Small paper and film converting shops handle rolls too heavy to lift by hand. One operator has to pick a roll off the floor, walk it to a machine cradle and lower it in. The operator must also be able to hold the roll on end to inspect and label it, and turn it to find the loose end. The shops need a pneumatic balancing manipulator arm on a floor column, with a roll gripper, ordered from a catalogue. About 200 a year are expected.

The air is dusty, so there must be no electrical supply at the arm. If the air fails, the roll must stay held.

The maker is a general machine builder. It has cutting, folding, welding, machining and painting in house, and outside suppliers for castings, forgings, mouldings, extrusions, heat treatment and standard components.

| Need | Target or limit |
|---|---|
| Payload | 150 kg |
| Roll | 475 mm diameter, 480 ± 5 mm long, 76.2 mm card core |
| Lift of a level roll from the floor | at least 1.0 m |
| Reach, column axis to roll centre, at any height | at least 1.9 m |
| Turning | full circle round the column; 270° about the roll's own vertical; level to upright |
| Powered spin of the roll | at least 20 rpm |
| Vertical hand force, loaded | at most 150 N |
| Parked | stays put under a 150 N sideways push at the roll |
| Handles | 500 N at any grip |
| Air | 0.6 MPa |
| Floor | 200 mm concrete; base within 450 mm square |
| Swing behind the column | within 550 mm of its axis |
| Headroom | 3.8 m |
| Mass, unloaded | at most 700 kg |
| Life | 500,000 picks |
| Finger gaps at powered motions | ISO 13854, 25 mm |

# The design

**1. What the load does to the arm.** I estimate 200 kg for the gripper and its post, so about 350 kg hangs from the arm's tip. At 2.5 m that is 350 × 9.81 × 2.5 = 8.6 kN m. With the arm's own weight and the roll tilted outward, I size the column for 11 kN m and the elbow for 6 kN m.

**2. A rigid arm, balanced by air.**
- A rope balancer loses because the upright roll sits 700 mm off the hanging axis, and a rope can't resist that moment.
- A counterweight loses on mass. About 450 kg acts at the end of a 1,140 mm bar, so a weight 450 mm behind the column would need 450 × 1,140 / 450 = 1,140 kg.
- A carriage on a mast loses on drag. Even with rollers 800 mm apart, 11 kN m puts 14 kN on each set. At a rolling friction of 0.005 the two sets drag about 140 N, which uses up nearly all of the 150 N allowed.
- A parallelogram keeps the tool upright and needs only pivots. Its bars are 1,140 mm long and 180 mm apart. A 1,250 mm forearm turns on a vertical elbow beyond them.

**3. Pivots that don't use up the hand force.** With the bars level, the overhang loads each pin with 350 × 9.81 × 1.36 / 0.18 = 26 kN. Plain bushes at a friction of 0.1 on 40 mm pins would cost 26,000 × 0.1 × 0.02 × 4 / 1.14 = 182 N at the tool. Needle bearings cost a few newtons, so each boss has two, with seals and a grease nipple.

**4. The lift cylinder and its lever.** The cylinder stands upright close behind the column and pulls on a 320 mm lever, so its rod can't buckle.
- Bore 250 and rod 50 give 0.6 × 47,100 mm² = 28 kN, or 9 kN m with the bars level.
- The loaded arm needs about 15.5 kN, which is 0.33 MPa. A 200 mm bore would need 0.53 MPa and leave the regulator little to work with.
- The lever pin sits 18 mm above the bar's line and the cylinder foot 300 mm behind the axis. Weighed with the bars level, the balance then stays within about 3% of 4.4 kN, or 130 N.
- The lever plates run forward along the upper bar. Where they end, the bare 70 × 70 × 8 tube carries 3.6 kN m, about 100 MPa in bending.
- The arm stops 41.5° up, where the piston meets a buffer inside the cylinder. At 48° it would lift 1.13 m, but the cylinder would rock to within 10 mm of the turret, the lever would come within 17 mm of the fork's back web, and the rod's nut would close on a buffer at the gland. At 41.5° these gaps are 27, 37 and 40 mm.

**5. The arm weighs each roll.** Rolls differ, so one fixed pressure won't do. While the load selector is held, throttled air moves the arm slowly. When it is let go, the pressure that the weight needed is trapped in a memory volume, and the relay valve follows it.

**6. Three vertical joints, moved by hand.** Each runs in two opposed tapered roller bearings, with bores of 100, 65 and 50 mm from column to tool. At the column, 11 kN m over 133 mm between bearing centres is 83 kN each, against a static rating near 280 kN. The 65 mm elbow journal sees 6,000,000 / 27,000 = 222 MPa, so the spindles are quenched and tempered 42CrMo4, which yields at about 650 MPa.

Each joint has a disc and an air caliper of 5.0 kN. At a friction of 0.35 they hold about 530, 370 and 320 N m. Pegs in polyurethane sleeves limit elbow and swivel so that the hoses can't wind up. Two pegs stop the elbow 128° either way. A single one behind it would let the forearm fold to 158°, where the handles meet the turret. At 128° the post hangs 1,250 × sin 128° = 985 mm to the side. The handles reach 533 mm from its axis and the reservoir stands 355 mm out, which leaves 985 − 533 − 355 = 97 mm. The turret turns endlessly and takes its air through a rotary union.

**7. Standing the roll on end.** Two 125 mm cylinders push bell cranks whose ears lie 130 mm ahead of the tilt pin and 130 mm above it. The lever is therefore 130 mm at both ends of the quarter turn. They give 2 × 7.36 kN × 0.13 m = 1.9 kN m. Roll and gripper need about 1.4 kN m when upright.

**8. Holding the roll by its core.** Belts or side clamps would mark the web and stop it spinning. Two chucks enter the core instead. One is fixed and driven, and the other slides on two profile rails.
- A 100 mm cylinder grips with 4.4 kN. At the roll's axis that puts 8 kN on each rail block.
- The jaw opens 115 mm, which clears two 48 mm noses.
- Every pick bends the frame. Between slide and cylinder housing, the 160 × 50 × 8 beam sees 4.4 kN × 542 mm / 47,800 mm³ = 50 MPa from the grip. The weld at the housing's front sees the same.
- A vane air motor and a 2:1 bevel gearbox give 38 N m at 30 rpm. A 150 kg roll 10 mm off centre asks for 15 N m.

**9. Column and floor.** The 200 × 8 tube sees 11,000,000 / 223,000 = 49 MPa in its full section. At the hand hole a welded collar gives back 800 of the 1,040 mm² cut away, which leaves up to about 68 MPa at its outer edge and 55 MPa at its welds as the arm turns. Eight M16 anchors hold a 360 mm base. With the load on a diagonal, the corner anchor pulls up to 11,000 × 0.219 / (6 × 0.155²) = 17 kN, if the arm's weight is left out.

**10. Air that holds when a tube bursts.** Check valves sit directly in the holding ports of the tilt cylinders and grip cylinder, and in the air chuck's rotary union. A blocking valve on the lift cylinder traps its air. Release works only with the gripper level and the weight off the arm. Tool lines run in one clipped bundle with a loop at each joint.

**Making, at 200 a year**
- Frames: laser-cut plate and sawn tube, welded. Cast frames would need a pattern for each, and the stiffness comes from plain tubes anyway.
- Column neck, turret foot, fork, upper post, beam and jaws: machined as short weldments that fit the mill, then welded up.
- Bosses, housings, spindles and pins: turned. Bearing bores in welded parts are finished after welding.
- Bell cranks: 20 mm aluminium plate, to save weight at the tool.
- Cabinet, door and button box: folded 2 mm sheet.
- Bought: cylinders, valves, reservoir, bearings, rails, calipers, motor, gearbox, air chuck and fasteners.

**Assembly and service**
1. Anchor the column, shimmed plumb and grouted.
2. Build the slew unit under the turret on the bench, set its bearings, and lower it onto the column.
3. Pin in the lower bar, upper bar and head, then the lift cylinder.
4. Fit the forearm, then the post.
5. Hang the tilt cylinders, then pin on the gripper.
6. Fit cabinet, reservoir and hoses. Set the balance, level screw and lower stops.
7. For service, a hand hole in the column reaches the union and slew locknut. Seven nipples grease the bars' pivots and the vertical joints.

**Check against the brief**
- Payload 150 kg: met on the forces above; proof load to be tested.
- Roll: met at 480 mm. The ± 5 mm is to be tested, because the frame springs an estimated 5.5 mm under the grip.
- Lift: 1.03 m as drawn; the roll's axis rises from 238 to 1,270 mm. The loaded arm's sag comes off the 30 mm to spare and must be worked out before this counts as met. At 1.0 m the lowest grips are about 2.0 m up, which is awkward: lower grips and controls must be added.
- Reach: met, 2.2 m to the swivel axis at the top of the lift, and still 2.0 m to the roll's centre if it is turned inward.
- Turning: met; endless, 306° and 90°. The fixed jaw stays under an upright roll, so the roll can't be stood down on its end.
- Spin: met, 30 rpm.
- Hand force: missed in part. It is 130 N if the roll is weighed with the bars level, but about 180 N higher up if weighed just off the floor, and as much near the floor if weighed about 0.8 m up. The cylinder's seal friction comes on top and is to be tested. Even with a perfect balance it may take only 150 × 1.14 / 0.32 = 534 N at the rod, or 0.011 MPa, which the cylinder's maker must confirm. A sprung cam at the shoulder must even out the balance, so that the height of weighing no longer counts.
- Parked: 530 / 3.2 m = 166 N at the column with the roll tilted outward; pad friction to be tested; it must reach 0.32. The calipers hold only while the reservoir has air, so parking with the air off needs spring-applied ones.
- Handles: met. A 16 mm grip bar sees 174 MPa with the push at its very end, against a yield of 235 MPa.
- Air: met; 0.6 MPa is the only supply.
- Base: met, 360 mm. Floor: the anchors fit, 150 mm deep; their pull-out is to be tested.
- Rear swing: met, about 460 mm.
- Headroom: met, about 3.3 m.
- Mass: met, 580 kg estimated.
- Life: not shown. Half a turn reverses the column's stress, a range of up to about 110 MPa at the hand hole's welds. Weld fatigue over 500,000 picks must be calculated before release, then tested.
- Finger gaps: missed in three places. The level screw closes on the housing's cover. The second is the grip itself, where the chucks' collars close on the roll's ends with 4.4 kN. The jaw must shut, and the gripper tilt, only while the operator's other hand holds a button at the handles, since the cover would close on a fixed guard as it does on the level screw. The button's valve, and a place for it out of one hand's span from the selectors, are still to be worked out. The third is the tilted deck, 25 mm off the post at 90°: the cylinders' last 2 mm of stroke bring its edge 2 × 350 / 130 = 5 mm nearer, so the bell cranks must be deeper. The top of the lift (27 mm) and the closed slide (27 mm) keep their gaps; the others are to be checked on the first machine.
- Loss of air: to be tested. There is no lift brake, so trapped air can raise a suddenly emptied arm by an estimated 300 mm. The lift cylinder needs a spring-applied rod lock that bites when the arm runs too fast, and must give up the 140 mm or so of stroke unused below the lower stop to make room for it; the jump that remains is to be tested.
- Close in, the gripper can still meet the reservoir. With the arm 30° up and the elbow at 128°, the post hangs 327 mm ahead of the reservoir's axis and 730 mm to its side, which leaves √(327² + 730²) − 100 = 700 mm, but the beam ends 756 mm from the post. Both elbow pegs must move one hole forward, to 120°, so that the elbow stops at 98° and no hand is caught.

The model that follows doesn't yet have the changes that this list asks for, and can't be released without them.

design.py (build123d, millimetres) builds the pieces and their assembly, and ends with product, the parts list, where each made piece names the folder of its shop programs. Its other words: bodies: what moves as one, the first standing still; joins: how the copies of a body hold; joints: a tree, each at 0 in the pose drawn; stops: copies that meet at the end of a range; loops: pins that close a linkage; couples: gears, screws, belts and cables; cables: drawn only; order: each copy with the way it comes from, and how far; show: about six seconds of the product at work; stands: false if it is held, hung or bolted down; mounted: what a wall, door or bench holds; carries: the load of its use; yearly: how many are made in a year; spec: the ratings, loads, sizes and flows of such a product; drives: what moves each axis; tools: tool points with their payload; unit: two parts of one bought reducer or screw. Part 1 of 5:

FILE: design.py
"""Column-mounted pneumatic balancing manipulator for 150 kg, with a tilting roll gripper."""

from functools import cache
from math import asin, atan2, cos, degrees, dist, hypot, radians, sin, sqrt, tan

from build123d import *


# ---- Axes. Heights are from the floor; the hooked anchors reach ANCHOR_DEPTH under it
ANCHOR_DEPTH = 150
SHOULDER_Z, BAR_PITCH, BAR_L, LEVER_L = 2230, 180, 1140, 320
ELBOW_X, ELBOW_Z, FOREARM_L = 110, 125, 1250  # the forearm's underside, from the head's upper pin
TILT_Z, ROLL_Z = -1140, -700  # tilt pin under the forearm, roll axis under the tilt pin
LIFT, ELBOW, SWIVEL = -7.5, -51, -26
LIFT_SWING, LIFT_TOP, TILT_SWING, GRIP_STROKE = 48.3, 41.5, 90, 115  # 1,600 mm of lift; at LIFT_TOP cylinder and lever still leave a finger's gap (ISO 13854)
PAYLOAD, AIR = 150, 0.6  # kg, MPa

# ---- Fits and threads
RUN, SLIP, SHRINK, END_PLAY, LEAD = 0.04, 0.1, 0.06, 0.5, 1
HEAVY_SHRINK, SEAL_SQUEEZE, WELD_GAP, SPOT_FACE, ROOT_FILLET = 0.08, 0.3, 0.5, 0.5, 0.8
PITCH = {4: 0.7, 5: 0.8, 6: 1, 8: 1.25, 10: 1.5, 12: 1.75, 16: 2}
CLEAR = {4: 4.5, 5: 5.5, 6: 6.6, 8: 9, 10: 11, 12: 13.5, 16: 17.5}
G_HALF, G_QUARTER, M20_FINE, M24_FINE, PANEL_THREAD = (20.955, 1.814), (13.157, 1.337), (20, 1.5), (24, 2), (22, 1)
PANEL_HOLE, VENT, CENTRE_HOLE, NIPPLE, CLINCH_HOLE = 22.5, 6, 5, (10, 1, 8), 5.4
AIRWAY, SMALL_PORT_DEPTH = 11.8, 14  # the core of a G1/4 port

# ---- Column
BASE, BASE_T, BASE_R, BASE_DRAIN, ANCHOR_PITCH = 360, 20, 15, 120, 155
COLUMN_D, COLUMN_WALL = 200, 8
COLUMN_NECK_L, NECK_L = 320, 150  # flange and foot plate are machined on short necks, which are then butt-welded to their tubes and ground flush
GUSSET, GUSSET_T = [(10, 0), (90, 0), (90, 10), (35, 240), (0, 240), (0, 10)], 10
FLANGE_Z, FLANGE_D, FLANGE_T, FLANGE_PCD, FLANGE_SCREWS = 853, 270, 20, 238, 8
REGISTER_D, REGISTER_H = 184, 10
COLUMN_L = FLANGE_Z - FLANGE_T - COLUMN_NECK_L - BASE_T
# A hand hole on the far side reaches the union, its hose and the slew locknut. A collar of box section makes good the wall
HAND_HOLE_Z, HAND_HOLE_TURN, HAND_COLLAR, HAND_COLLAR_WALL, HAND_COLLAR_R, HAND_COLLAR_SPAN = 670, 67.5, (180, 120), 10, 20, (66, 106)
HAND_COVER_T, HAND_COVER_LIP, HAND_SCREW_PITCH = 3, 5, 110
INLET_Z, INLET_TURN, NIPPLE_TURN = 150, 90, 45  # the inlet is reached through the drain

# ---- Tapered roller bearings (bore, outside, width, cup), lip seals and locknuts (bore, outside, width)
SLEW_BEARING, SLEW_SEAL, SLEW_NUT = (100, 150, 32, 24), (120, 150, 12), (100, 130, 24)  # 32020
ELBOW_BEARING, ELBOW_SEAL, ELBOW_NUT = (65, 100, 23, 17.5), (80, 100, 10), (65, 85, 14)  # 32013
SWIVEL_BEARING, SWIVEL_SEAL, SWIVEL_NUT = (50, 80, 20, 15.5), (60, 80, 8), (50, 70, 11)  # 32010
SLEW_BORE, ELBOW_BORE, SWIVEL_BORE = (bearing[1] - SHRINK for bearing in (SLEW_BEARING, ELBOW_BEARING, SWIVEL_BEARING))
# Circlips DIN 472 and DIN 471 (groove, free edge, thickness, groove width)
ELBOW_CLIP, SWIVEL_CLIP, HUB_CLIP = (103.5, 92, 3, 3.15), (83.5, 73, 2.5, 2.65), (65, 57, 2, 2.15)
HANGER_CLIP, CLEVIS_CLIP = (23.9, 29, 1.2, 1.3), (28.6, 35, 1.5, 1.6)
# Backing rings between cup and circlip (bore, outside, width), which leave the cages their room
ELBOW_BACKING, SWIVEL_BACKING = (91, 99.7, 4), (73, 79.7, 4)
# Tab washers (bore, outside, thickness, width of the slot for the tab)
ELBOW_WASHER, SWIVEL_WASHER, TAB_DEPTH, TAB_SLOT_L = (65.2, 92, 1.5, 8), (50.2, 74, 1.25, 6), 3, 23

# ---- Brakes
DISC_PLATE, DISC_T = 8, 7.5  # faced on both sides
DISC_DROP, PEG_HOLES = 37, 12  # each disc's top lies DISC_DROP under its caliper's seat
SLEW_DISC_D, ELBOW_DISC_D, SWIVEL_DISC_D = 330, 240, 210
CALIPER_H, CALIPER_SEAT, CALIPER_SCREW_X, CALIPER_SCREW_Y = 68, 60, 30, 20
PAD_X, PAD_D, PAD_L, PAD_GAP = -13, 25, 14, 0.5  # a pad on each face of the disc
THRUSTER_BORE, THRUSTER_D, THRUSTER_X, WEDGE_RATIO, WEDGE_YIELD = 63, 67, (50, 80), 3, 0.9  # the caliper's air cylinder drives both pads by a roller wedge
SLEW_PEG_R, PEG_R, PEG_D, PEG_H, PEG_FOOT, PEG_BUFFER_D = 125, 82, 20, 22, (38, 3), 40
ELBOW_STOP, ELBOW_STOP_X, SWIVEL_STOP, SWIVEL_STOP_X, STOP_H = (20, 22), 79, (14, 35), 67.5, 33  # long and wide
ELBOW_PEG = 150  # two pegs, this far round the elbow disc either way, keep the handles off the turret
ELBOW_SWING, SWIVEL_SWING = (peg - degrees(asin((wide + PEG_BUFFER_D) / 2 / PEG_R)) for peg, (_, wide) in ((ELBOW_PEG, ELBOW_STOP), (180, SWIVEL_STOP)))  # each way

# ---- Slew unit, from the flange's face
FOOT_Z, FOOT_T = 1070, 20
HOUSING_H = FOOT_Z - DISC_DROP - DISC_T - FLANGE_Z
SLEW_CUPS, SLEW_RIB_D = (24, 125), 136  # the cups' shoulders
SLEW_FILLET = 1.2  # at the journal's shoulder, within the cone's corner
SLEW_DISC_BORE, SLEW_DISC_PCD, DISC_SCREWS = 130, 176, 6
SPINDLE_FLANGE_D, SPINDLE_FLANGE_T, SPINDLE_PCD, SPINDLE_SCREWS = 180, 20, 152, 12
SPINDLE_PILOT_D, SPINDLE_PILOT_H, SPINDLE_L, SPINDLE_BORE, PORT_DEPTH, PLUG_DEPTH, OUTLET_TURN = 80, 8, 250, 19.5, 18, 12, 30
UNION_PLATE, UNION_PLATE_T, UNION_PLATE_BORE, UNION_PLATE_PCD, UNION_PCD, UNION_SPACER = (180, 50), 6, 34, 167, 66, (10, 1.5, 38)  # a spanner passes over the plate
UNION_Z = FLANGE_Z - REGISTER_H - UNION_SPACER[2] - UNION_PLATE_T

# ---- Turret
FOOT_R, FOOT_TAIL, FOOT_HALF = 130, -430, 122
RIB, RIB_T = [(-295, 0), (20, 0), (20, 65), (-200, 65, 20), (-295, 10)], 12
TURRET_Z, TOP_Z, TOP_PLATE, TOP_T = FOOT_Z + FOOT_T, 1920, 220, 20
NOTCH_W, NOTCH_DEPTH, NOTCH_X, NOTCH_R = 88, 48, 42, 12  # the lower bar dips in here
FORK_GAP, CHEEK_T, CHEEK_W, CHEEK_TOP_W, CHEEK_KNEE, CHEEK_TOP = 150, 15, 180, 70, 2270, 2373
WEB_T, WEB_H, WEB_X, TIE_W = 10, 115, -85, 60
SADDLE_T, SADDLE_W, SADDLE_Y, SADDLE_SCREW_X, SADDLE_ZS = 15, 250, 135, 115, (1360, 1675)
RAM_X, RAM_Z, RAM_EYE_W = -300, 1130, 112
BRACKET_T, BRACKET_L, BRACKET_R, BRACKET_SCREW_X = 20, 190, 38, 70

# ---- Parallelogram
BAR, BAR_R, BAR_WALL, BAR_END = 70, 12, 8, 22
PIN_D, PIN_HEAD_D, PIN_HEAD_T, KEEPER_T, KEEPER_SCREW, KEEPER_DEPTH, PIN_FLOAT = 40, 50, 4, 5, 10, 20, 2
BOSS_D, NEEDLE, BOSS_SEAL = 80, (40, 50, 30), (40, 50, 4)
THRUST, SHIM, THRUST_SEAT = (40.5, 66, 3), (52, 65, 1), (66.2, 2.5)  # each shim is picked from 0.1 to 2 to suit the fork as welded
BOSS_BORE = NEEDLE[1] - SHRINK
LEVER_RISE = 18  # with the cylinder's foot at RAM_X, this rise over the bar's line keeps 150 kg within 130 N of balance from stop to stop
LEVER_T, LEVER = 12, [(-LEVER_L, LEVER_RISE, 40), (0, 0, 55), (278, 0, 22)]
DOUBLER_T, DOUBLER_L, DOUBLER_H = 6, 115, 44
HEAD_GAP, HEAD_T = 120, 12
HEAD_PAD, HEAD_PAD_T = [(0, 0, 35), (70, 0, 16)], 4  # on the upper pin; the lower pin's pad is round
HEAD_PLATE = [(-30, 40, 15), (0, -BAR_PITCH, 42), (175, -198, -125), (150, -47, 15), (150, 40, 15)]
SHOULDER_BOSS_L, HEAD_BOSS_L = (gap - 2 * (THRUST[2] + SHIM[2] - THRUST_SEAT[1]) - END_PLAY for gap in (FORK_GAP, HEAD_GAP))
SHOULDER_GRIP, HEAD_GRIP, LEVER_GRIP = FORK_GAP + 2 * CHEEK_T, HEAD_GAP + 2 * (HEAD_T + HEAD_PAD_T), BAR + 2 * LEVER_T
BAR_CLIPS, FOREARM_CLIPS, CLIP_SCREW_Y, CLIP_H, BUNDLE_D = (300, 970), (145, 885), 16.5, 36, 20  # DIN 3015, group 3

# ---- Elbow, from the head's upper pin
ELBOW_HOUSING_D, ELBOW_HOUSING_Z = 130, (-58, ELBOW_Z - DISC_DROP - DISC_T)  # the locknut stands free below it, under a cap
ELBOW_CUPS, ELBOW_DISC_BORE, ELBOW_DISC_PCD, ELBOW_SPINDLE_END = (-35, 40), 86, 115, -75
ELBOW_SEAT_D, ELBOW_COLLAR, END_CAP = 80, (88, 6), (20, 5, 1.5)  # cap: deep, pressed in, wall
JOURNAL_FILLET, ELBOW_RING = 4, (65.1, 78, 5)  # the ring carries the shoulder's thrust past the fillet

# ---- Forearm and swivel, from the forearm's underside
FOREARM, FOREARM_WALL, FOREARM_R, FOREARM_END = 90, 8, 12, 42
SLEEVE_D, SWIVEL_SLEEVE_Z = 120, (-10, 100)
ELBOW_SLEEVE_Z, WELD_BEVEL = (-14, 104), 6  # the tube is welded through to this sleeve, which stands out for an 8 mm fillet on top
STRAP_L, STRAP_W, STRAP_T = 240, 66, 5
SHELF_L, SHELF_W, SHELF_T = 160, 70, 15
SWIVEL_CUPS, SWIVEL_SPINDLE_END = (20, 80), 116
SWIVEL_FILLET = 1  # at the journal's shoulder, within the cone's corner
CAP_D, CAP_T, CAP_PCD, CAP_DOME_D, CAP_TOP_D, CAP_H, CAP_ROOM = 118, 5, 104, 90, 56, 38, (78, 19)
TOOL_FLANGE_D, TOOL_FLANGE_T, TOOL_PCD, TOOL_SCREWS, TOOL_PILOT_D, TOOL_PILOT_H = 116, 14, 100, 6, 63, 16

# ---- Post, from the forearm's underside; x runs along the roll
POST_FLANGE_D, POST_FLANGE_T = 140, 20
POST_TOP = -DISC_DROP - DISC_T - POST_FLANGE_T
POST, POST_WALL, POST_R, POST_STEP, STEP_PLATE_T, POST_END = 100, 5, 10, -317, 10, -1220
EAR, CRANK_Y, CRANK_T = 130, 120, 20  # the cranks' ears lie EAR ahead of the tilt pin and EAR above it
HANGER_W, HANGER_H, HANGER_WALL, HANGER_TOP, HANGER_PIN_Z = 90, 80, 8, -320, -368
HANGER_GAP, HANGER_WEB_T, HANGER_ARM_T, HANGER_ARM_X = 61, 12, 10, -35
HANGER_GRIP = HANGER_GAP + 2 * HANGER_WEB_T
HANGER_L = 2 * CRANK_Y + HANGER_GRIP
HANGER_PIN, CLEVIS_PIN, CLEVIS, CLEVIS_SLOT = (25, 34), (30, 38), 55, (30, 54)
TILT_PIN_D, TILT_PIN_HEAD_D, TILT_SLEEVE_D, TILT_BUSH = 30, 42, 60, (30, 38, 30, 46, 4)
TILT_SLEEVE_L, TILT_GRIP = 2 * CRANK_Y - CRANK_T - 2 * TILT_BUSH[4] - END_PLAY, 2 * CRANK_Y + CRANK_T
STOP_CHEEK, STOP_CHEEK_T = [(-85, -162, 5), (0, -162, 10), (30, -80, 10), (30, -48, 5), (-40, -48, 5), (-85, -95, 5)], 8
STOP_PLATE_X, STOP_PLATE_T, STOP_PLATE_H, LEVEL_SCREW_Z = -72, 20, 56, -128  # the screw sets the gripper level
ISLAND_Z, ISLAND_SCREW_Z, POST_CLIP_Z = -620, 70, -245

# ---- Handles
FRAME, FRAME_WALL, FRAME_R, FRAME_Z, FRAME_Y = 40, 4, 6, -886, 235
STEM_W, STEM_L = 60, 170  # the cross bar stands on a stem, ahead of the tilt rods and out of the cranks' sweep
UPRIGHT_X, UPRIGHT_L, GRIP_PITCH, GRIP_BAR_D, GRIP_L, GRIP_D = 340, 425, 188, 16, 145, 24
SHEET, BEND_R, GROMMET_HOLE, BUNDLE_HOLE = 2, 2, 24, 30
BUTTON_BOX = (2 * FRAME_Y - FRAME, 84, 60)  # long, high, deep
BUTTON_PITCH, BUTTONS, BOX_SCREW = 80, 5, (24, 20)
RELEASE_AT = (-120, 20)  # under the box: along it, and back from its face
COVER_DEPTH, COVER_SCREW, COVER_GROMMET_Y = 28, (170, 16), 19
BOX_SLEEVE_D = 18  # round the button box's eleven tubes of 4

# ---- Gripper, from the tilt pin
CRANK_FOOT, CRANK_TIP, CRANK_SCREWS = -75, -340, (-320, -220, -120)  # tilted, the deck stays 25 from the post (ISO 13854)
CRANK = [(CRANK_TIP + 5, CRANK_FOOT + 5, 5), (45, CRANK_FOOT + 30, 30), (135, 22, 30), (EAR, EAR, 35), (62, 112, -22), (-14, 72, -40), (CRANK_TIP + 5, 27, 5)]
DECK_X, DECK_T, EAR_BUSH = (-350, -95), 15, (30, 36, 20)
BEAM_W, BEAM_H, BEAM_WALL, BEAM_R, BEAM_TOP, BEAM_X, END_PLATE_T = 160, 50, 8, 10, -225, (-752, 362), 4
BEAM_BOTTOM = BEAM_TOP - BEAM_H
HOUSE_X, HOUSE_GAP, HOUSE_T, HOUSE_FRONT_T, HOUSE_COVER_T, HOUSE_SCREW_Z = (-345, -113), 124, 12, 15, 15, 48
HOUSE_H = CRANK_FOOT - DECK_T - BEAM_TOP
HOUSE_Z = BEAM_TOP + HOUSE_H / 2  # the grip cylinder's axis
CLAMP_BORE, CLAMP_ROD, CLAMP_SIDE, CLAMP_SCREW, CLAMP_ROD_HOLE = 100, 25, 114, 89, 32
CLAMP_STROKE = 140  # it reaches past the shortest roll by more than the frame springs
CLAMP_CAPS, CLAMP_PISTON, CLAMP_PORTS, JAW_VALVE = (26, 15), 26, [(31, -33), (36, 45)], (10, 20, 44)  # rear ports: open, shut
CLAMP_L = sum(CLAMP_CAPS) + CLAMP_PISTON + CLAMP_STROKE
LOOP_HOLE = (-38, -36)  # across and up, from the cylinder's axis
CHECK_D, CHECK_L, CHECK_HOLE = 26, 36, 28  # the check valves of grip and chuck; the grip's stands in a hole of the cover
UNION_ELBOW = (92, 70)  # out from the hub, and up
CHIN, CHIN_T = [(115, 0), (135, -45, 5), (BEAM_X[1], -45), (BEAM_X[1], 0)], 20
ARM, ARM_WALL, ARM_R, ARM_END = (80, 120), 6, 8, -762
FIXED_ARM_X, MOVING_ARM_X = 180, -610
ROLL_X, ROLL_D, ROLL_L, CORE_D = (FIXED_ARM_X + MOVING_ARM_X) / 2, 475, 480, 76.2  # a 3 inch core
RAIL_Y, RAIL_X, RAIL_L, RAIL_PITCH, RAIL_HOLES = 58, -560, 380, 60, 7  # HGR20
RAIL_SEAT = (RAIL_L + 24, 21, 0.5)  # milled flat after welding
RAIL_Z = BEAM_TOP - RAIL_SEAT[2]
BLOCK_XS, BLOCK_H, BLOCK_SCREWS = (-590, -440), 30, (36, 32)  # HGH20CA
SLIDE_X, SLIDE_T, SLIDE_GAP, SLIDE_SIDE_T, SLIDE_SCREWS = (-650, -395), 15, 166, 15, (-635, -565, -495)  # shut on nothing, the plate leaves a finger's gap to the house (ISO 13854)
SLIDE_Z = RAIL_Z + BLOCK_H
SLIDE_SIDE = [(-710, SLIDE_Z, 8), (-710, -262, 10), (-662, -325, 10), (-556, -325, 10), (-556, -262, 10), (-480, -232, 8), (-480, SLIDE_Z)]
SLIDE_FLOOR_Z, SLIDE_FLOOR_L, SLIDE_FLOOR_T = -301, 100, 20  # between the slide's sides
LUG_X, LUG_T, LUG_W = -558, 15, 42
HUB_D, HUB_L, HUB_PROUD, HUB_BEARING, HUB_SPAN, HUB_NUT = 80, 97, 5, (35, 62, 14), 95, (35, 52, 9)  # 7007
HUB_BORE = HUB_BEARING[1] - SHRINK / 2
HUB_PLATE, HUB_PLATE_T, HUB_SCREW = 118, 12, 96
CHUCK_NECK_D, CHUCK_COLLAR, CHUCK_NOSE, CHUCK_TIP, CHUCK_SHOULDER = 60, (86, 10), (75.5, 48), (48, 20), (44, 5)
CORE_KEY, CORE_KEY_AT = (8, 7, 25), 14.5  # two keys in the drive chuck's nose cut into the card core
CHUCK_REACH = FIXED_ARM_X - ARM[0] / 2 - HUB_PROUD - ROLL_X - ROLL_L / 2  # from the hub to the roll's face
IDLE_NECK_L, IDLE_THREAD = 20, (30, 1.5, 25)
DRIVE_X, SHAFT_D, SHAFT_HOLE, MOTOR_SCREW, GEAR_RATIO = 295, 25, 45, 94, 2
INPUT_L, COUPLING_GAP, COUPLING_L, SHAFT_FLOAT, STUB_L = 120, 20, 62, 3, 50  # the gaps take up the welded frame's tolerance
SHAFT_Z = (ROLL_Z + INPUT_L + COUPLING_GAP, BEAM_TOP - 5)
KEY, KEY_DEPTH, KEY_END = (8, 7, 18), 4, 3  # DIN 6885
MANIFOLD_AT, MANIFOLD_SIZE, MANIFOLD_SCREW_X = (-250, -93), (90, 30, 34), 30  # it passes beside the post

# ---- Cabinet
CABINET, CABINET_X, CABINET_Z, DOOR_DEPTH, DOOR_GAP = (300, 425, 139), 20, 1517.5, 25, 1
DOOR_CONTROLS = {"gauge": (10, 135), "black": (10, 82), "selector": (18, -95), "green": [(-24, 36), (-24, -37)], "red": [(60, 38), (60, -35)], "lock": (-88, -8)}
HINGE_Z, HINGE_SCREW, LEAF_T, CATCH, CAM_L, CAM_Z = 140, (15, 14), 4, (10, 40), 58, 36
REGULATOR_AT, REGULATOR_SCREW = (-55, 85), 40  # up, and out from the back
OUTLETS = {"bundle": (125, 100, BUNDLE_HOLE), "tank": (125, 25, GROMMET_HOLE), "load": (125, -45, GROMMET_HOLE), "pilot": (125, -115, GROMMET_HOLE)}
PANEL, PANEL_T, PANEL_SPACER = (248, 380), 4, (16, 3, 10)
REGULATORS, VALVES, VALVE_SCREW, HEADER_AT = [(-60, 95), (30, 95)], [(-75 + 50 * k, -25) for k in range(4)], 38, (0, -115)
MEMORY_AT, WEIGH_AT = [(-55, 165), (45, 165)], [(-55, -162), (45, -162)]
TANK_Y, TANK_D, TANK_Z, TANK_PORT_ZS, TANK_FOOT_T = 255, 200, (1250, 1810), (1545, 1400), 8

# ---- Tie-rod cylinders, made to order in length: bore, rod, cap side, cap thickness, first cap, last face, tie rod pitch, tie rod
LIFT_RAM = (250, 50, 264, 55, 65, 692, 216, 20)
TILT_RAM = (125, 32, 140, 50, 45, 455, 110, 12)
LIFT_THREAD, ROD_END_L, LIFT_NUT, LIFT_PISTON = (42, 2, 70), 142, (65, 18), 34
TILT_THREAD, CLEVIS_L, TILT_NUT, TILT_PISTON = (27, 2, 52), 110, (41, 13), 46
ROD_END, ROD_END_SPACER = (90, 33, 49), (50, 4.5, 10)  # eye (across, wide, ball); spacer (across, wall, long)
CUSHION, LIFT_NOSE, LIFT_BUFFER_D = 2, 10, 110  # left at the ends of the strokes; the rod's gland; the buffer on the foot cap, clear of its port
BANJO_D, BANJO_L, BANJO_SOCKETS = 20, 24, [(12, 8), (26, 4)]  # on the tilt cylinders' ports; sockets (height, tube)
POSITION_VALVE, VALVE_LUG, VALVE_SLIT = (44, 4, 22), 12, 1.5  # on a tie rod: long, wall round the rod, body beside it; the lugs of its clamp
# The lower stop is a pair of stroke screws in the lift cylinder's head cap, whose buffers meet the piston. It is set to keep this gripper off the floor
LOWER_STOP_SET, LOWER_STOP_X, LOWER_STOP_L, LOWER_STOP_HEAD, LOWER_STOP_NUT, LOWER_BUFFER_T = -18, 85, 195, (60, 10), (36, 14), 10


def lever_pin(lift):
    """Where the lever's pin lies, from the foot of the lift cylinder."""
    c, s = cos(radians(lift)), sin(radians(lift))
    return -LEVER_L * c - LEVER_RISE * s - RAM_X, SHOULDER_Z - LEVER_L * s + LEVER_RISE * c - RAM_Z


LIFT_SHUT, LIFT_HIGH, LIFT_NOW, LIFT_OPEN = (hypot(*lever_pin(a)) for a in (LIFT_SWING, LIFT_TOP, LIFT, -LIFT_SWING))
TILT_SHUT = HANGER_PIN_Z - TILT_Z - EAR


def piston_face(lift):
    """The lift piston's upper face, from the cylinder's foot."""
    return hypot(*lever_pin(lift)) - LIFT_SHUT + LIFT_RAM[4] + LIFT_RAM[3] + CUSHION + LIFT_PISTON


LOWER_STOP_Z = piston_face(LOWER_STOP_SET)
LOWER_STOP_TRAVEL = piston_face(-LIFT_SWING) - LOWER_STOP_Z


# ---- Sketches and features
CUT = Mode.SUBTRACT
FLOOR = (Align.CENTER, Align.CENTER, Align.MIN)
UP = (0, 0, 1)


def outline(corners):
    """A face through corners (x, y) or (x, y, radius)."""
    with BuildSketch() as sketch:
        Polygon(*[c[:2] for c in corners], align=None)
        for x, y, *radius in corners:
            if radius:
                fillet(sketch.vertices().sort_by_distance((x, y, 0))[0], radius[0])
    return sketch.sketch


def belt(circles):
    """The face that a belt encloses, laid anticlockwise round circles (x, y, radius); a negative radius is a hollow."""
    runs = []
    for (x0, y0, r0), (x1, y1, r1) in zip(circles, circles[1:] + circles[:1]):
        a = atan2(y1 - y0, x1 - x0) - asin((r1 - r0) / dist((x0, y0), (x1, y1)))
        runs.append(((x0 + r0 * sin(a), y0 - r0 * cos(a)), (x1 + r1 * sin(a), y1 - r1 * cos(a)), (cos(a), sin(a))))
    with BuildSketch() as sketch:
        with BuildLine():
            for (start, end, heading), following in zip(runs, runs[1:] + runs[:1]):
                Line(start, end)
                TangentArc(end, following[0], tangent=heading)
        make_face()
    return sketch.sketch


def half(points):
    """The half section (radius, z) of a round piece."""
    return Plane.XZ * outline(points)


def box_section(w, h, wall, r, plane=Plane.XY):
    with BuildSketch(plane) as sketch:
        RectangleRounded(w, h, r)
        RectangleRounded(w - 2 * wall, h - 2 * wall, r - wall, mode=CUT)
    return sketch.sketch


def ring_section(outside, bore, z0, z1, edge=LEAD):
    """A sleeve's half section, with its four edges broken."""
    a, b = bore / 2, outside / 2
    return [(a + edge, z0), (b - edge, z0), (b, z0 + edge), (b, z1 - edge), (b - edge, z1), (a + edge, z1), (a, z1 - edge), (a, z0 + edge)]


def round_bar(d, z0, z1, mode=Mode.ADD):
    with Locations((0, 0, min(z0, z1))):
        Cylinder(d / 2, abs(z1 - z0), align=FLOOR, mode=mode)


def hexagon(flats, z0, z1, mode=Mode.ADD):
    with BuildSketch(Plane.XY.offset(z0)) as sketch:
        RegularPolygon(flats / 2, 6, major_radius=False)
    extrude(sketch.sketch, z1 - z0, mode=mode)


def block(x, y, z, r=0, mode=Mode.ADD):
    """A block over three spans, its upright edges rounded."""
    corners = [(x[0], y[0]), (x[1], y[0]), (x[1], y[1]), (x[0], y[1])]
    extrude(Pos(0, 0, z[0]) * outline([(*c, r) if r else c for c in corners]), z[1] - z[0], dir=UP, mode=mode)


def both(size):
    return -size / 2, size / 2


@cache
def tap_drilling(d, depth):
    core, deep = (d - PITCH[d]) / 2, depth + 3 * PITCH[d]
    with BuildPart() as tool:
        revolve(half([(0, 0), (d / 2, 0), (d / 2, -depth), (core, -depth), (core, -deep), (0, -deep - core * tan(radians(31)))]), Axis.Z)
    return tool.part


def blind_thread(d, depth):
    """A tapped blind hole, down from each of the current places."""
    add(tap_drilling(d, depth), mode=CUT)


def countersunk(d):
    CounterSinkHole(CLEAR[d] / 2, 1.12 * d, counter_sink_angle=90)


def facing(point, normal):
    return Plane(origin=point, z_dir=normal).location


def circle_of(pcd, count, z=0, start=0):
    return [Rot(0, 0, start + 360 * k / count) * Pos(pcd / 2, 0, z) for k in range(count)]


def corners_of(w, h, z=0):
    return [Pos(x, y, z) for x in both(w) for y in both(h)]


def clip_grooves(clip, shoulders, backing=0):
    """Two circlips' grooves in a bore. Each clip lies on the flank that its bearing pushes it to."""
    for shoulder, inward in zip(shoulders, (1, -1)):
        flank = shoulder + inward * (backing + clip[2])
        round_bar(clip[0], flank, flank - inward * clip[3], CUT)


def grease_way(place, wall):
    with Locations(place):
        Hole(NIPPLE[0] / 2, NIPPLE[2])
        Hole((NIPPLE[0] - NIPPLE[1]) / 2, wall + 2)


def keyseat(z, d, key=KEY, depth=KEY_DEPTH, turn=0):
    with BuildSketch(Plane(origin=(d / 2 - depth, 0, z), x_dir=UP, z_dir=(1, 0, 0))) as slot:
        SlotOverall(key[2], key[0])
    extrude(Rot(0, 0, turn) * slot.sketch, d, mode=CUT)


def tab_slot(end, d, washer):
    keyseat(end, d, (washer[3], 0, 2 * TAB_SLOT_L), TAB_DEPTH)


def flat_plate(w, h, t, r=0):
    with BuildPart() as plate:
        block(both(w), both(h), (0, t), r)
    return plate.part


def shaped_plate(corners, t):
    with BuildPart() as plate:
        extrude(outline(corners), t, dir=UP)
    return plate.part


def round_tube(d, wall, length):
    with BuildPart() as tube:
        round_bar(d, 0, length)
        Hole(d / 2 - wall)
    return tube.part


def box_tube(w, h, wall, r, length):
    with BuildPart() as tube:
        extrude(box_section(w, h, wall, r), length)
    return tube.part


def tray(w, h, depth, ends=True):
    """Folded sheet, w by h outside, lying on z = 0: two long flanges, and two more at its ends."""
    r = BEND_R + SHEET
    with BuildPart() as folded:
        block(both(w - 2 * r * ends), both(h - 2 * r), (0, SHEET))
        for turn, across, length in [(0, h, w - 2 * r * ends), (180, h, w - 2 * r * ends)] + [(90, w, h - 2 * r), (270, w, h - 2 * r)] * ends:
            y = across / 2
            flange = outline([(y - r - 1, 0), (y, 0, r), (y, depth), (y - SHEET, depth), (y - SHEET, SHEET, BEND_R), (y - r - 1, SHEET)])
            extrude(Rot(0, 0, turn) * (Plane.YZ * flange), length / 2, both=True)
    return folded.part


# ---- Column
ANCHORS = [Pos(i * ANCHOR_PITCH, j * ANCHOR_PITCH) for i in (-1, 0, 1) for j in (-1, 0, 1) if i or j]
FLANGE_HOLES = circle_of(FLANGE_PCD, FLANGE_SCREWS, start=22.5)
HAND_COVER_HOLES = corners_of(HAND_SCREW_PITCH, HAND_COLLAR[1] - HAND_COLLAR_WALL)
CALIPER_HOLES = [Pos(CALIPER_SCREW_X, y) for y in (-CALIPER_SCREW_Y, CALIPER_SCREW_Y)]


def make_base_plate():
    with BuildPart() as plate:
        block(both(BASE), both(BASE), (0, BASE_T), BASE_R)
        Hole(BASE_DRAIN / 2)
        with Locations(ANCHORS):
            Hole(CLEAR[16] / 2)
    return plate.part


def make_column_tube():
    with BuildPart() as tube:
        add(round_tube(COLUMN_D, COLUMN_WALL, COLUMN_L))
        with Locations(facing((COLUMN_D / 2, 0, INLET_Z - BASE_T), (1, 0, 0))):
            Hole(M20_FINE[0] / 2, 2 * COLUMN_WALL)  # air inlet
    return tube.part


def make_column_neck():
    high, wide = HAND_COLLAR
    with BuildPart() as neck:
        add(round_tube(COLUMN_D, COLUMN_WALL, COLUMN_NECK_L))
        with BuildSketch(Plane.YZ):
            with Locations((0, HAND_HOLE_Z - BASE_T - COLUMN_L)):
                RectangleRounded(wide + 2 * SLIP, high + 2 * SLIP, HAND_COLLAR_R)
        extrude(amount=COLUMN_D, mode=CUT)
    return neck.part


def make_hand_hole_collar():
    """z = 0 is its outer face."""
    deep = HAND_COLLAR_SPAN[1] - HAND_COLLAR_SPAN[0]
    with BuildPart() as collar:
        extrude(box_section(*HAND_COLLAR, HAND_COLLAR_WALL, HAND_COLLAR_R), -deep)
        with Locations(HAND_COVER_HOLES):
            blind_thread(5, 12)
    return collar.part


def make_hand_hole_cover():
    with BuildPart() as cover:
        add(flat_plate(*(size + 2 * HAND_COVER_LIP for size in HAND_COLLAR), HAND_COVER_T, HAND_COLLAR_R + HAND_COVER_LIP))
        with Locations(HAND_COVER_HOLES):
            Hole(CLEAR[5] / 2)
    return cover.part


def make_tube_neck():
    return round_tube(COLUMN_D, COLUMN_WALL, NECK_L)


def make_gusset():
    return shaped_plate(GUSSET, GUSSET_T)


def make_column_flange():
    with BuildPart() as flange:
        round_bar(FLANGE_D, 0, FLANGE_T)
        Hole(REGISTER_D / 2)
        with Locations(FLANGE_HOLES):
            Hole(CLEAR[16] / 2)
    return flange.part


# ---- Slew unit
GREASE_WAYS = [Rot(0, 0, turn) * facing((d / 2, 0, sum(cups) / 2), (1, 0, 0))  # slew, elbow and swivel
               for turn, d, cups in ((NIPPLE_TURN, COLUMN_D, SLEW_CUPS), (0, ELBOW_HOUSING_D, ELBOW_CUPS), (90, SLEEVE_D, SWIVEL_CUPS))]


def make_slew_housing():
    seat, rib, pilot, rim, body = SLEW_BORE / 2, SLEW_RIB_D / 2, (REGISTER_D - SLIP) / 2, FLANGE_D / 2, COLUMN_D / 2
    low, top = -REGISTER_H, HOUSING_H
    with BuildPart() as housing:
        revolve(half([(seat + LEAD, low), (pilot - LEAD, low), (pilot, low + LEAD), (pilot, 0), (rim - LEAD, 0), (rim, LEAD), (rim, FLANGE_T - LEAD), (rim - LEAD, FLANGE_T),
                      (body + 3, FLANGE_T), (body, FLANGE_T + 3), (body, top - LEAD), (body - LEAD, top), (seat + LEAD, top), (seat, top - LEAD),
                      (seat, SLEW_CUPS[1]), (rib, SLEW_CUPS[1]), (rib, SLEW_CUPS[0]), (seat, SLEW_CUPS[0]), (seat, low + LEAD)]), Axis.Z)
        with Locations([Pos(0, 0, FLANGE_T / 2) * place for place in FLANGE_HOLES]):
            Hole(16 / 2, FLANGE_T / 2)
        with Locations(circle_of(SLEW_DISC_PCD, DISC_SCREWS, top)):
            blind_thread(8, 16)
        with Locations([place * Rot(180, 0, 0) for place in circle_of(UNION_PLATE_PCD, 2, low)]):
            blind_thread(6, 14)
        grease_way(GREASE_WAYS[0], body - rib)
    return housing.part


SLEW_SHOULDER = FLANGE_Z + SLEW_CUPS[1] + SLEW_BEARING[2] - FOOT_Z
SLEW_NUT_Z = FLANGE_Z + SLEW_CUPS[0] - SLEW_BEARING[2] - FOOT_Z
SPINDLE_OUTLET = Rot(0, 0, OUTLET_TURN) * facing((SPINDLE_FLANGE_D / 2, 0, -SPINDLE_FLANGE_T / 2), (1, 0, 0))


def threaded_end(d, pitch, seat_end, end):
    """From a bearing's seat: a relief under the ring's edge, the locknut's thread and its chamfer."""
    way, root = (1 if end > seat_end else -1), d / 2 - 0.75 * pitch
    return [(d / 2, seat_end - 3 * way), (root, seat_end - 3 * way), (root, seat_end + way), (d / 2, seat_end + way), (d / 2, end - 0.75 * pitch * way), (root, end)]


def make_slew_spindle():
    pilot, rim, land, seat = (SPINDLE_PILOT_D - SLIP) / 2, SPINDLE_FLANGE_D / 2, SLEW_SEAL[0] / 2, SLEW_BEARING[0] / 2
    with BuildPart() as spindle:
        revolve(half([(0, SPINDLE_PILOT_H), (pilot - LEAD, SPINDLE_PILOT_H), (pilot, SPINDLE_PILOT_H - LEAD), (pilot, 0), (rim - LEAD, 0), (rim, -LEAD),
                      (rim, LEAD - SPINDLE_FLANGE_T), (rim - LEAD, -SPINDLE_FLANGE_T), (land + 3, -SPINDLE_FLANGE_T), (land, -SPINDLE_FLANGE_T - 3),
                      (land, SLEW_SHOULDER + 2), (land - LEAD, SLEW_SHOULDER), (seat, SLEW_SHOULDER, SLEW_FILLET), *threaded_end(2 * seat, 2, SLEW_NUT_Z, -SPINDLE_L), (0, -SPINDLE_L)]), Axis.Z)
        Hole(SPINDLE_BORE / 2)  # the air rises through it
        round_bar(G_HALF[0], -SPINDLE_L, PORT_DEPTH - SPINDLE_L, CUT)
        round_bar(G_HALF[0], SPINDLE_PILOT_H - PLUG_DEPTH, SPINDLE_PILOT_H, CUT)
        with Locations(SPINDLE_OUTLET):
            Hole(G_QUARTER[0] / 2, SMALL_PORT_DEPTH)
            round_bar(AIRWAY, 0, -rim, CUT)
        with Locations(circle_of(SPINDLE_PCD, SPINDLE_SCREWS, start=15)):
            Hole(CLEAR[12] / 2)
    return spindle.part


def brake_disc(d, bore, pegs, screw):
    with BuildPart() as disc:
        round_bar(d, 0, DISC_T)
        Hole(bore / 2)
        with Locations(pegs):
            Hole(CLEAR[screw] / 2)
    return disc.part


def make_slew_disc():
    with BuildPart() as disc:
        add(brake_disc(SLEW_DISC_D, SLEW_DISC_BORE, circle_of(2 * SLEW_PEG_R, PEG_HOLES, start=15), 12))
        with Locations(circle_of(SLEW_DISC_PCD, DISC_SCREWS, DISC_T)):
            countersunk(8)
    return disc.part


def make_union_plate():
    with BuildPart() as plate:
        with BuildSketch():
            SlotOverall(*UNION_PLATE)
        extrude(amount=UNION_PLATE_T)
        Hole(UNION_PLATE_BORE / 2)
        with Locations(circle_of(UNION_PLATE_PCD, 2)):
            Hole(CLEAR[6] / 2)
        with Locations(circle_of(UNION_PCD, 2)):
            Hole(6 / 2)
    return plate.part


def make_union_spacer():
    return round_tube(*UNION_SPACER)


# ---- Turret
BRACKET_Y = (HEAD_GRIP + PIN_FLOAT - BRACKET_T) / 2 - END_PLAY
BRACKET_HOLES = [Pos(RAM_X, 0) * place for place in corners_of(2 * BRACKET_SCREW_X, 2 * BRACKET_Y)]
BRACKET_SEAT = (BRACKET_L + BRACKET_T + 4, BRACKET_T + 2, SPOT_FACE)
SLEW_RIM = Rot(0, 0, 180) * Pos(SLEW_DISC_D / 2, 0)


def make_foot_plate():
    with BuildPart() as plate:
        extrude(belt([(0, 0, FOOT_R), (FOOT_TAIL + 15, FOOT_HALF - 15, 15), (FOOT_TAIL + 15, 15 - FOOT_HALF, 15)]), FOOT_T, dir=UP)
        Hole(SPINDLE_PILOT_D / 2)
        with Locations(circle_of(SPINDLE_PCD, SPINDLE_SCREWS, start=15)):
            Hole(12 / 2)
        with Locations(BRACKET_HOLES):
            Hole(CLEAR[12] / 2)
        with Locations([SLEW_RIM * place for place in CALIPER_HOLES]):
            Hole(8 / 2)
        with BuildSketch(Plane.XY.offset(FOOT_T)):
            with Locations((RAM_X, -BRACKET_Y), (RAM_X, BRACKET_Y)):
                SlotOverall(*BRACKET_SEAT[:2])
        extrude(amount=-SPOT_FACE, mode=CUT)
    return plate.part


def make_foot_rib():
    return shaped_plate(RIB, RIB_T)


def make_turret_tube():
    top = TOP_Z - TURRET_Z - NECK_L
    with BuildPart() as tube:
        add(round_tube(COLUMN_D, COLUMN_WALL, top))
        with BuildSketch(Plane.YZ):
            with Locations((0, top)):
                RectangleRounded(NOTCH_W, 2 * NOTCH_DEPTH, NOTCH_R)
        extrude(amount=COLUMN_D, mode=CUT)
    return tube.part


def make_top_plate():
    with BuildPart() as plate:
        block(both(TOP_PLATE), both(TOP_PLATE), (0, TOP_T), 8)
        block((NOTCH_X, TOP_PLATE), both(NOTCH_W), (0, TOP_T), NOTCH_R, CUT)
    return plate.part


def make_cheek():
    foot, knee, top = (z - SHOULDER_Z for z in (TOP_Z + TOP_T, CHEEK_KNEE, CHEEK_TOP))
    w, tip = CHEEK_W / 2, CHEEK_TOP_W / 2
    with BuildPart() as cheek:
        extrude(outline([(-w, foot), (w, foot), (w, knee, 60), (tip, top, 8), (-tip, top, 8), (-w, knee, 60)]), CHEEK_T, dir=UP)
        with Locations((0, 0), (0, -BAR_PITCH)):
            Hole(PIN_D / 2)
    return cheek.part


def make_back_web():
    return flat_plate(WEB_H, FORK_GAP, WEB_T)


def make_top_tie():
    return flat_plate(TIE_W, FORK_GAP, WEB_T)


def make_saddle():
    w = SADDLE_W / 2
    with BuildPart() as saddle:
        extrude(outline([(-w, SADDLE_Y, 3), (-w, 100, 5), (-85, 70), (85, 70), (w, 100, 5), (w, SADDLE_Y, 3)]), SADDLE_T, dir=UP)
        Hole(COLUMN_D / 2)
        with Locations([facing((x, SADDLE_Y, SADDLE_T / 2), (0, 1, 0)) for x in (-SADDLE_SCREW_X, SADDLE_SCREW_X)]):
            blind_thread(8, 18)
    return saddle.part


def make_cylinder_bracket():
    foot, end = TURRET_Z - SPOT_FACE - RAM_Z, BRACKET_L / 2 - 4
    with BuildPart() as bracket:
        extrude(belt([(-end, foot + 4, 4), (end, foot + 4, 4), (end, -6, 4), (0, 0, BRACKET_R), (-end, -6, 4)]), BRACKET_T, dir=UP)
        Hole(PIN_D / 2)
        with Locations([facing((x, foot, BRACKET_T / 2), (0, -1, 0)) for x in (-BRACKET_SCREW_X, BRACKET_SCREW_X)]):
            blind_thread(12, 23)
    return bracket.part


# ---- Parallelogram
def saddled_tube(side, wall, r, length, end, eye, axis):
    """A square tube along x between two round eyes, length apart."""
    with BuildPart() as tube:
        extrude(box_section(side, side, wall, r, Plane.YZ.offset(end)), length - 2 * end)
        with Locations([facing((x, 0, 0), axis) for x in (0, length)]):
            Hole(eye / 2, side)
    return tube.part


def clip_holes(xs, z):
    return [Pos(x, y, z) for x in xs for y in (-CLIP_SCREW_Y, CLIP_SCREW_Y)]


def make_upper_bar():
    with BuildPart() as bar:
        add(saddled_tube(BAR, BAR_WALL, BAR_R, BAR_L, BAR_END, BOSS_D, (0, 1, 0)))
        with Locations(clip_holes(BAR_CLIPS, BAR / 2)):
            Hole(6 / 2, BAR_WALL + 2)
    return bar.part


def make_lower_bar():
    with BuildPart() as bar:
        add(saddled_tube(BAR, BAR_WALL, BAR_R, BAR_L, BAR_END, BOSS_D, (0, 1, 0)))
        with Locations((BAR_L / 2, 0, -BAR / 2)):
            Hole(VENT / 2, BAR_WALL + 2)  # vent
    return bar.part


BOSS_GREASE_WAY = facing((0, BOSS_D / 2, 0), (0, 1, 0))


def boss(length):
    rim, bore, seat, end = BOSS_D / 2, BOSS_BORE / 2, THRUST_SEAT[0] / 2, length / 2
    floor = end - THRUST_SEAT[1]
    top = [(rim, end - LEAD), (rim - LEAD, end), (seat, end), (seat, floor), (bore + LEAD, floor), (bore, floor - LEAD)]
    with BuildPart() as eye:
        revolve(half(top + [(r, -z) for r, z in reversed(top)]), Axis.Z)
        grease_way(BOSS_GREASE_WAY, rim - bore)
    return eye.part


def make_shoulder_boss():
    return boss(SHOULDER_BOSS_L)


def make_head_boss():
    return boss(HEAD_BOSS_L)


def make_lever_plate():
    with BuildPart() as plate:
        extrude(belt([LEVER[0], LEVER[1], LEVER[2], LEVER[1]]), LEVER_T, dir=UP)
        Hole((BOSS_D + 3 * SLIP) / 2)
        with Locations((-LEVER_L, LEVER_RISE)):
            Hole(PIN_D / 2)
    return plate.part


def make_bar_doubler():
    with BuildPart() as plate:
        extrude(outline([(0, -DOUBLER_H / 2), (DOUBLER_L, -DOUBLER_H / 2, 5), (DOUBLER_L, DOUBLER_H / 2, 5), (0, DOUBLER_H / 2)]), DOUBLER_T, dir=UP)
        Hole(BOSS_D / 2)
    return plate.part


def headed_pin(d, head_d, length, *root):
    r, rim, top = (d - RUN) / 2, head_d / 2, PIN_HEAD_T
    with BuildPart() as pin:
        revolve(half([(0, top), (rim - LEAD, top), (rim, top - LEAD), (rim, 0), (r, 0, *root), (r, LEAD - length), (r - LEAD, -length), (0, -length)]), Axis.Z)
    return pin.part


def kept_pin(d, head_d, grip, slack=PIN_FLOAT):
    """A pivot pin, a little longer than its fork: the keeper is screwed tight on its end and doesn't bend the cheeks."""
    with BuildPart() as pin:
        add(headed_pin(d, head_d, grip + slack, min(ROOT_FILLET, slack / 2)))
        with Locations(facing((0, 0, -grip - slack), (0, 0, -1))):
            blind_thread(KEEPER_SCREW, KEEPER_DEPTH)
    return pin.part


def make_shoulder_pin():
    return kept_pin(PIN_D, PIN_HEAD_D, SHOULDER_GRIP)


def make_head_pin():
    return kept_pin(PIN_D, PIN_HEAD_D, HEAD_GRIP)


def make_lever_pin():
    return kept_pin(PIN_D, PIN_HEAD_D, LEVER_GRIP)


def make_rod_end_spacer():
    return round_tube(*ROD_END_SPACER)


def make_keeper():
    with BuildPart() as keeper:
        round_bar(PIN_HEAD_D, 0, KEEPER_T)
        Hole(CLEAR[KEEPER_SCREW] / 2)
    return keeper.part


# ---- Head and elbow
ELBOW_DISC_HOLES = circle_of(ELBOW_DISC_PCD, DISC_SCREWS)


def make_head_plate():
    with BuildPart() as plate:
        extrude(belt(HEAD_PLATE), HEAD_T, dir=UP)
        with Locations((0, 0), (0, -BAR_PITCH)):
            Hole(PIN_D / 2)
    return plate.part


def make_upper_head_pad():
    with BuildPart() as pad:
        extrude(belt(HEAD_PAD), HEAD_PAD_T, dir=UP)
        Hole(PIN_D / 2)
    return pad.part


def make_lower_head_pad():
    with BuildPart() as pad:
        round_bar(2 * HEAD_PAD[0][2], 0, HEAD_PAD_T)
        Hole(PIN_D / 2)
    return pad.part


def make_elbow_housing():
    with BuildPart() as housing:
        revolve(half(ring_section(ELBOW_HOUSING_D, ELBOW_BORE, *ELBOW_HOUSING_Z)), Axis.Z)
        clip_grooves(ELBOW_CLIP, ELBOW_CUPS, ELBOW_BACKING[2])
        block(both(ELBOW_HOUSING_D), both(HEAD_GAP), ELBOW_HOUSING_Z, mode=Mode.INTERSECT)  # flats for the head plates
        with Locations([Pos(0, 0, ELBOW_HOUSING_Z[1]) * place for place in ELBOW_DISC_HOLES]):
            blind_thread(6, 14)
        grease_way(GREASE_WAYS[1], (ELBOW_HOUSING_D - ELBOW_BORE) / 2)
    return housing.part


def make_elbow_disc():
    with BuildPart() as disc:
        add(brake_disc(ELBOW_DISC_D, ELBOW_DISC_BORE, circle_of(2 * PEG_R, PEG_HOLES), 12))
        with Locations([Pos(0, 0, DISC_T) * place for place in ELBOW_DISC_HOLES]):
            countersunk(6)
    return disc.part


ELBOW_SHOULDER = ELBOW_CUPS[1] + ELBOW_BEARING[2] + ELBOW_RING[2] - ELBOW_Z
ELBOW_WASHER_Z = ELBOW_CUPS[0] - ELBOW_BEARING[2] - ELBOW_Z


def make_elbow_spindle():
    fit, collar, land, seat = (ELBOW_SEAT_D + HEAVY_SHRINK) / 2, ELBOW_COLLAR[0] / 2, ELBOW_SEAL[0] / 2, ELBOW_BEARING[0] / 2
    (low, top), end = ELBOW_SLEEVE_Z, ELBOW_SPINDLE_END - ELBOW_Z
    under = low - ELBOW_COLLAR[1]
    with BuildPart() as spindle:
        revolve(half([(0, top), (fit - LEAD, top), (fit, top - 3), (fit, low, ROOT_FILLET), (collar, low), (collar, under), (land, under, 3), (land, ELBOW_SHOULDER + 2), (land - LEAD, ELBOW_SHOULDER),
                      (seat, ELBOW_SHOULDER, JOURNAL_FILLET), *threaded_end(2 * seat, 2, ELBOW_WASHER_Z, end), (0, end)]), Axis.Z)
        tab_slot(end, 2 * seat, ELBOW_WASHER)
    return spindle.part


def make_elbow_ring():
    bore, rim, high = ELBOW_RING[0] / 2, ELBOW_RING[1] / 2, ELBOW_RING[2]
    with BuildPart() as spacer:
        revolve(half([(bore, 0), (rim, 0), (rim, high), (bore + JOURNAL_FILLET, high), (bore, high - JOURNAL_FILLET)]), Axis.Z)
    return spacer.part


def make_elbow_backing_ring():
    return round_tube(ELBOW_BACKING[1], (ELBOW_BACKING[1] - ELBOW_BACKING[0]) / 2, ELBOW_BACKING[2])


def make_swivel_backing_ring():
    return round_tube(SWIVEL_BACKING[1], (SWIVEL_BACKING[1] - SWIVEL_BACKING[0]) / 2, SWIVEL_BACKING[2])


def make_stop_peg():
    r, foot, t = PEG_D / 2, PEG_FOOT[0] / 2, PEG_FOOT[1]
    with BuildPart() as peg:
        revolve(half([(0, 0), (foot, 0), (foot, t), (r, t, 1.5), (r, PEG_H - LEAD), (r - LEAD, PEG_H), (0, PEG_H)]), Axis.Z)
        Hole(12 / 2)
    return peg.part


# ---- Forearm and swivel
ELBOW_RIM, SWIVEL_RIM = Pos(ELBOW_DISC_D / 2, 0), Pos(SWIVEL_DISC_D / 2, 0)

TOOL_HOLES = circle_of(TOOL_PCD, TOOL_SCREWS, start=30)


def make_forearm_tube():
    with BuildPart() as tube:
        add(saddled_tube(FOREARM, FOREARM_WALL, FOREARM_R, FOREARM_L, FOREARM_END, SLEEVE_D, UP))
        for face, root in zip(both(FOREARM), both(FOREARM - 2 * WELD_BEVEL)):
            revolve(half([(0, root), (SLEEVE_D / 2, root), (SLEEVE_D / 2 + WELD_BEVEL, face), (0, face)]), Axis.Z, mode=CUT)
        with Locations(clip_holes(FOREARM_CLIPS, FOREARM / 2)):
            Hole(6 / 2, FOREARM_WALL + 2)
        with Locations([Pos(0, 0, -FOREARM / 2) * ELBOW_RIM * place for place in CALIPER_HOLES]):
            Hole(8 / 2, FOREARM_WALL + 2)
    return tube.part


def make_elbow_sleeve():
    with BuildPart() as sleeve:
        revolve(half(ring_section(SLEEVE_D, ELBOW_SEAT_D, *ELBOW_SLEEVE_Z)), Axis.Z)
    return sleeve.part


def make_swivel_housing():
    with BuildPart() as housing:
        revolve(half(ring_section(SLEEVE_D, SWIVEL_BORE, *SWIVEL_SLEEVE_Z)), Axis.Z)
        clip_grooves(SWIVEL_CLIP, SWIVEL_CUPS, SWIVEL_BACKING[2])
        with Locations(circle_of(CAP_PCD, 4, SWIVEL_SLEEVE_Z[1], 45)):
            blind_thread(6, 14)
        grease_way(GREASE_WAYS[2], (SLEEVE_D - SWIVEL_BORE) / 2)
    return housing.part


def make_forearm_strap():
    with BuildPart() as strap:
        extrude(outline([(0, STRAP_W / 2), (-100, STRAP_W / 2), (-STRAP_L, 15, 8), (-STRAP_L, -15, 8), (-100, -STRAP_W / 2), (0, -STRAP_W / 2)]), STRAP_T, dir=UP)
        Hole(SLEEVE_D / 2)
    return strap.part


def make_caliper_shelf():
    with BuildPart() as shelf:
        extrude(outline([(0, -SHELF_W / 2), (SHELF_L, -SHELF_W / 2, 8), (SHELF_L, SHELF_W / 2, 8), (0, SHELF_W / 2)]), SHELF_T, dir=UP)
        Hole(SLEEVE_D / 2)
        with Locations([SWIVEL_RIM * place for place in CALIPER_HOLES]):
            Hole(8 / 2)
    return shelf.part


def make_elbow_stop():
    return flat_plate(*ELBOW_STOP, STOP_H)


def make_swivel_stop():
    return flat_plate(*SWIVEL_STOP, STOP_H)


SWIVEL_SHOULDER, SWIVEL_WASHER_Z = SWIVEL_CUPS[0] - SWIVEL_BEARING[2], SWIVEL_CUPS[1] + SWIVEL_BEARING[2]


def make_swivel_spindle():
    pilot, rim, land, seat = (TOOL_PILOT_D - SLIP) / 2, TOOL_FLANGE_D / 2, SWIVEL_SEAL[0] / 2, SWIVEL_BEARING[0] / 2
    low, face, back = -DISC_DROP - TOOL_PILOT_H, -DISC_DROP, TOOL_FLANGE_T - DISC_DROP
    with BuildPart() as spindle:
        revolve(half([(0, low), (pilot - LEAD, low), (pilot, low + LEAD), (pilot, face), (rim - LEAD, face), (rim, face + LEAD), (rim, back - LEAD), (rim - LEAD, back),
                      (land + 3, back), (land, back + 3), (land, SWIVEL_SHOULDER - 2), (land - LEAD, SWIVEL_SHOULDER), (seat, SWIVEL_SHOULDER, SWIVEL_FILLET),
                      *threaded_end(2 * seat, 1.5, SWIVEL_WASHER_Z, SWIVEL_SPINDLE_END), (0, SWIVEL_SPINDLE_END)]), Axis.Z)
        tab_slot(SWIVEL_SPINDLE_END, 2 * seat, SWIVEL_WASHER)
        with Locations(TOOL_HOLES):
            Hole(CLEAR[8] / 2)
    return spindle.part


def make_swivel_cap():
    rim, dome, room = CAP_D / 2, CAP_DOME_D / 2, CAP_ROOM[0] / 2
    with BuildPart() as cap:
        revolve(half([(room, 0), (rim, 0), (rim, CAP_T - LEAD), (rim - LEAD, CAP_T), (dome, CAP_T), (dome, CAP_ROOM[1]), (CAP_TOP_D / 2, CAP_H), (0, CAP_H), (0, CAP_ROOM[1]), (room, CAP_ROOM[1])]), Axis.Z)
        with Locations(circle_of(CAP_PCD, 4, start=45)):
            Hole(CLEAR[6] / 2)
    return cap.part


def make_swivel_disc():
    with BuildPart() as disc:
        add(brake_disc(SWIVEL_DISC_D, TOOL_PILOT_D + 4 * SLIP, [Pos(-PEG_R, 0)], 12))
        with Locations(TOOL_HOLES):
            Hole(CLEAR[8] / 2)
    return disc.part


# ---- Post
def make_post_flange():
    with BuildPart() as flange:
        round_bar(POST_FLANGE_D, 0, POST_FLANGE_T)
        Hole(TOOL_PILOT_D / 2)
        with Locations(TOOL_HOLES):
            Hole(8 / 2)
    return flange.part
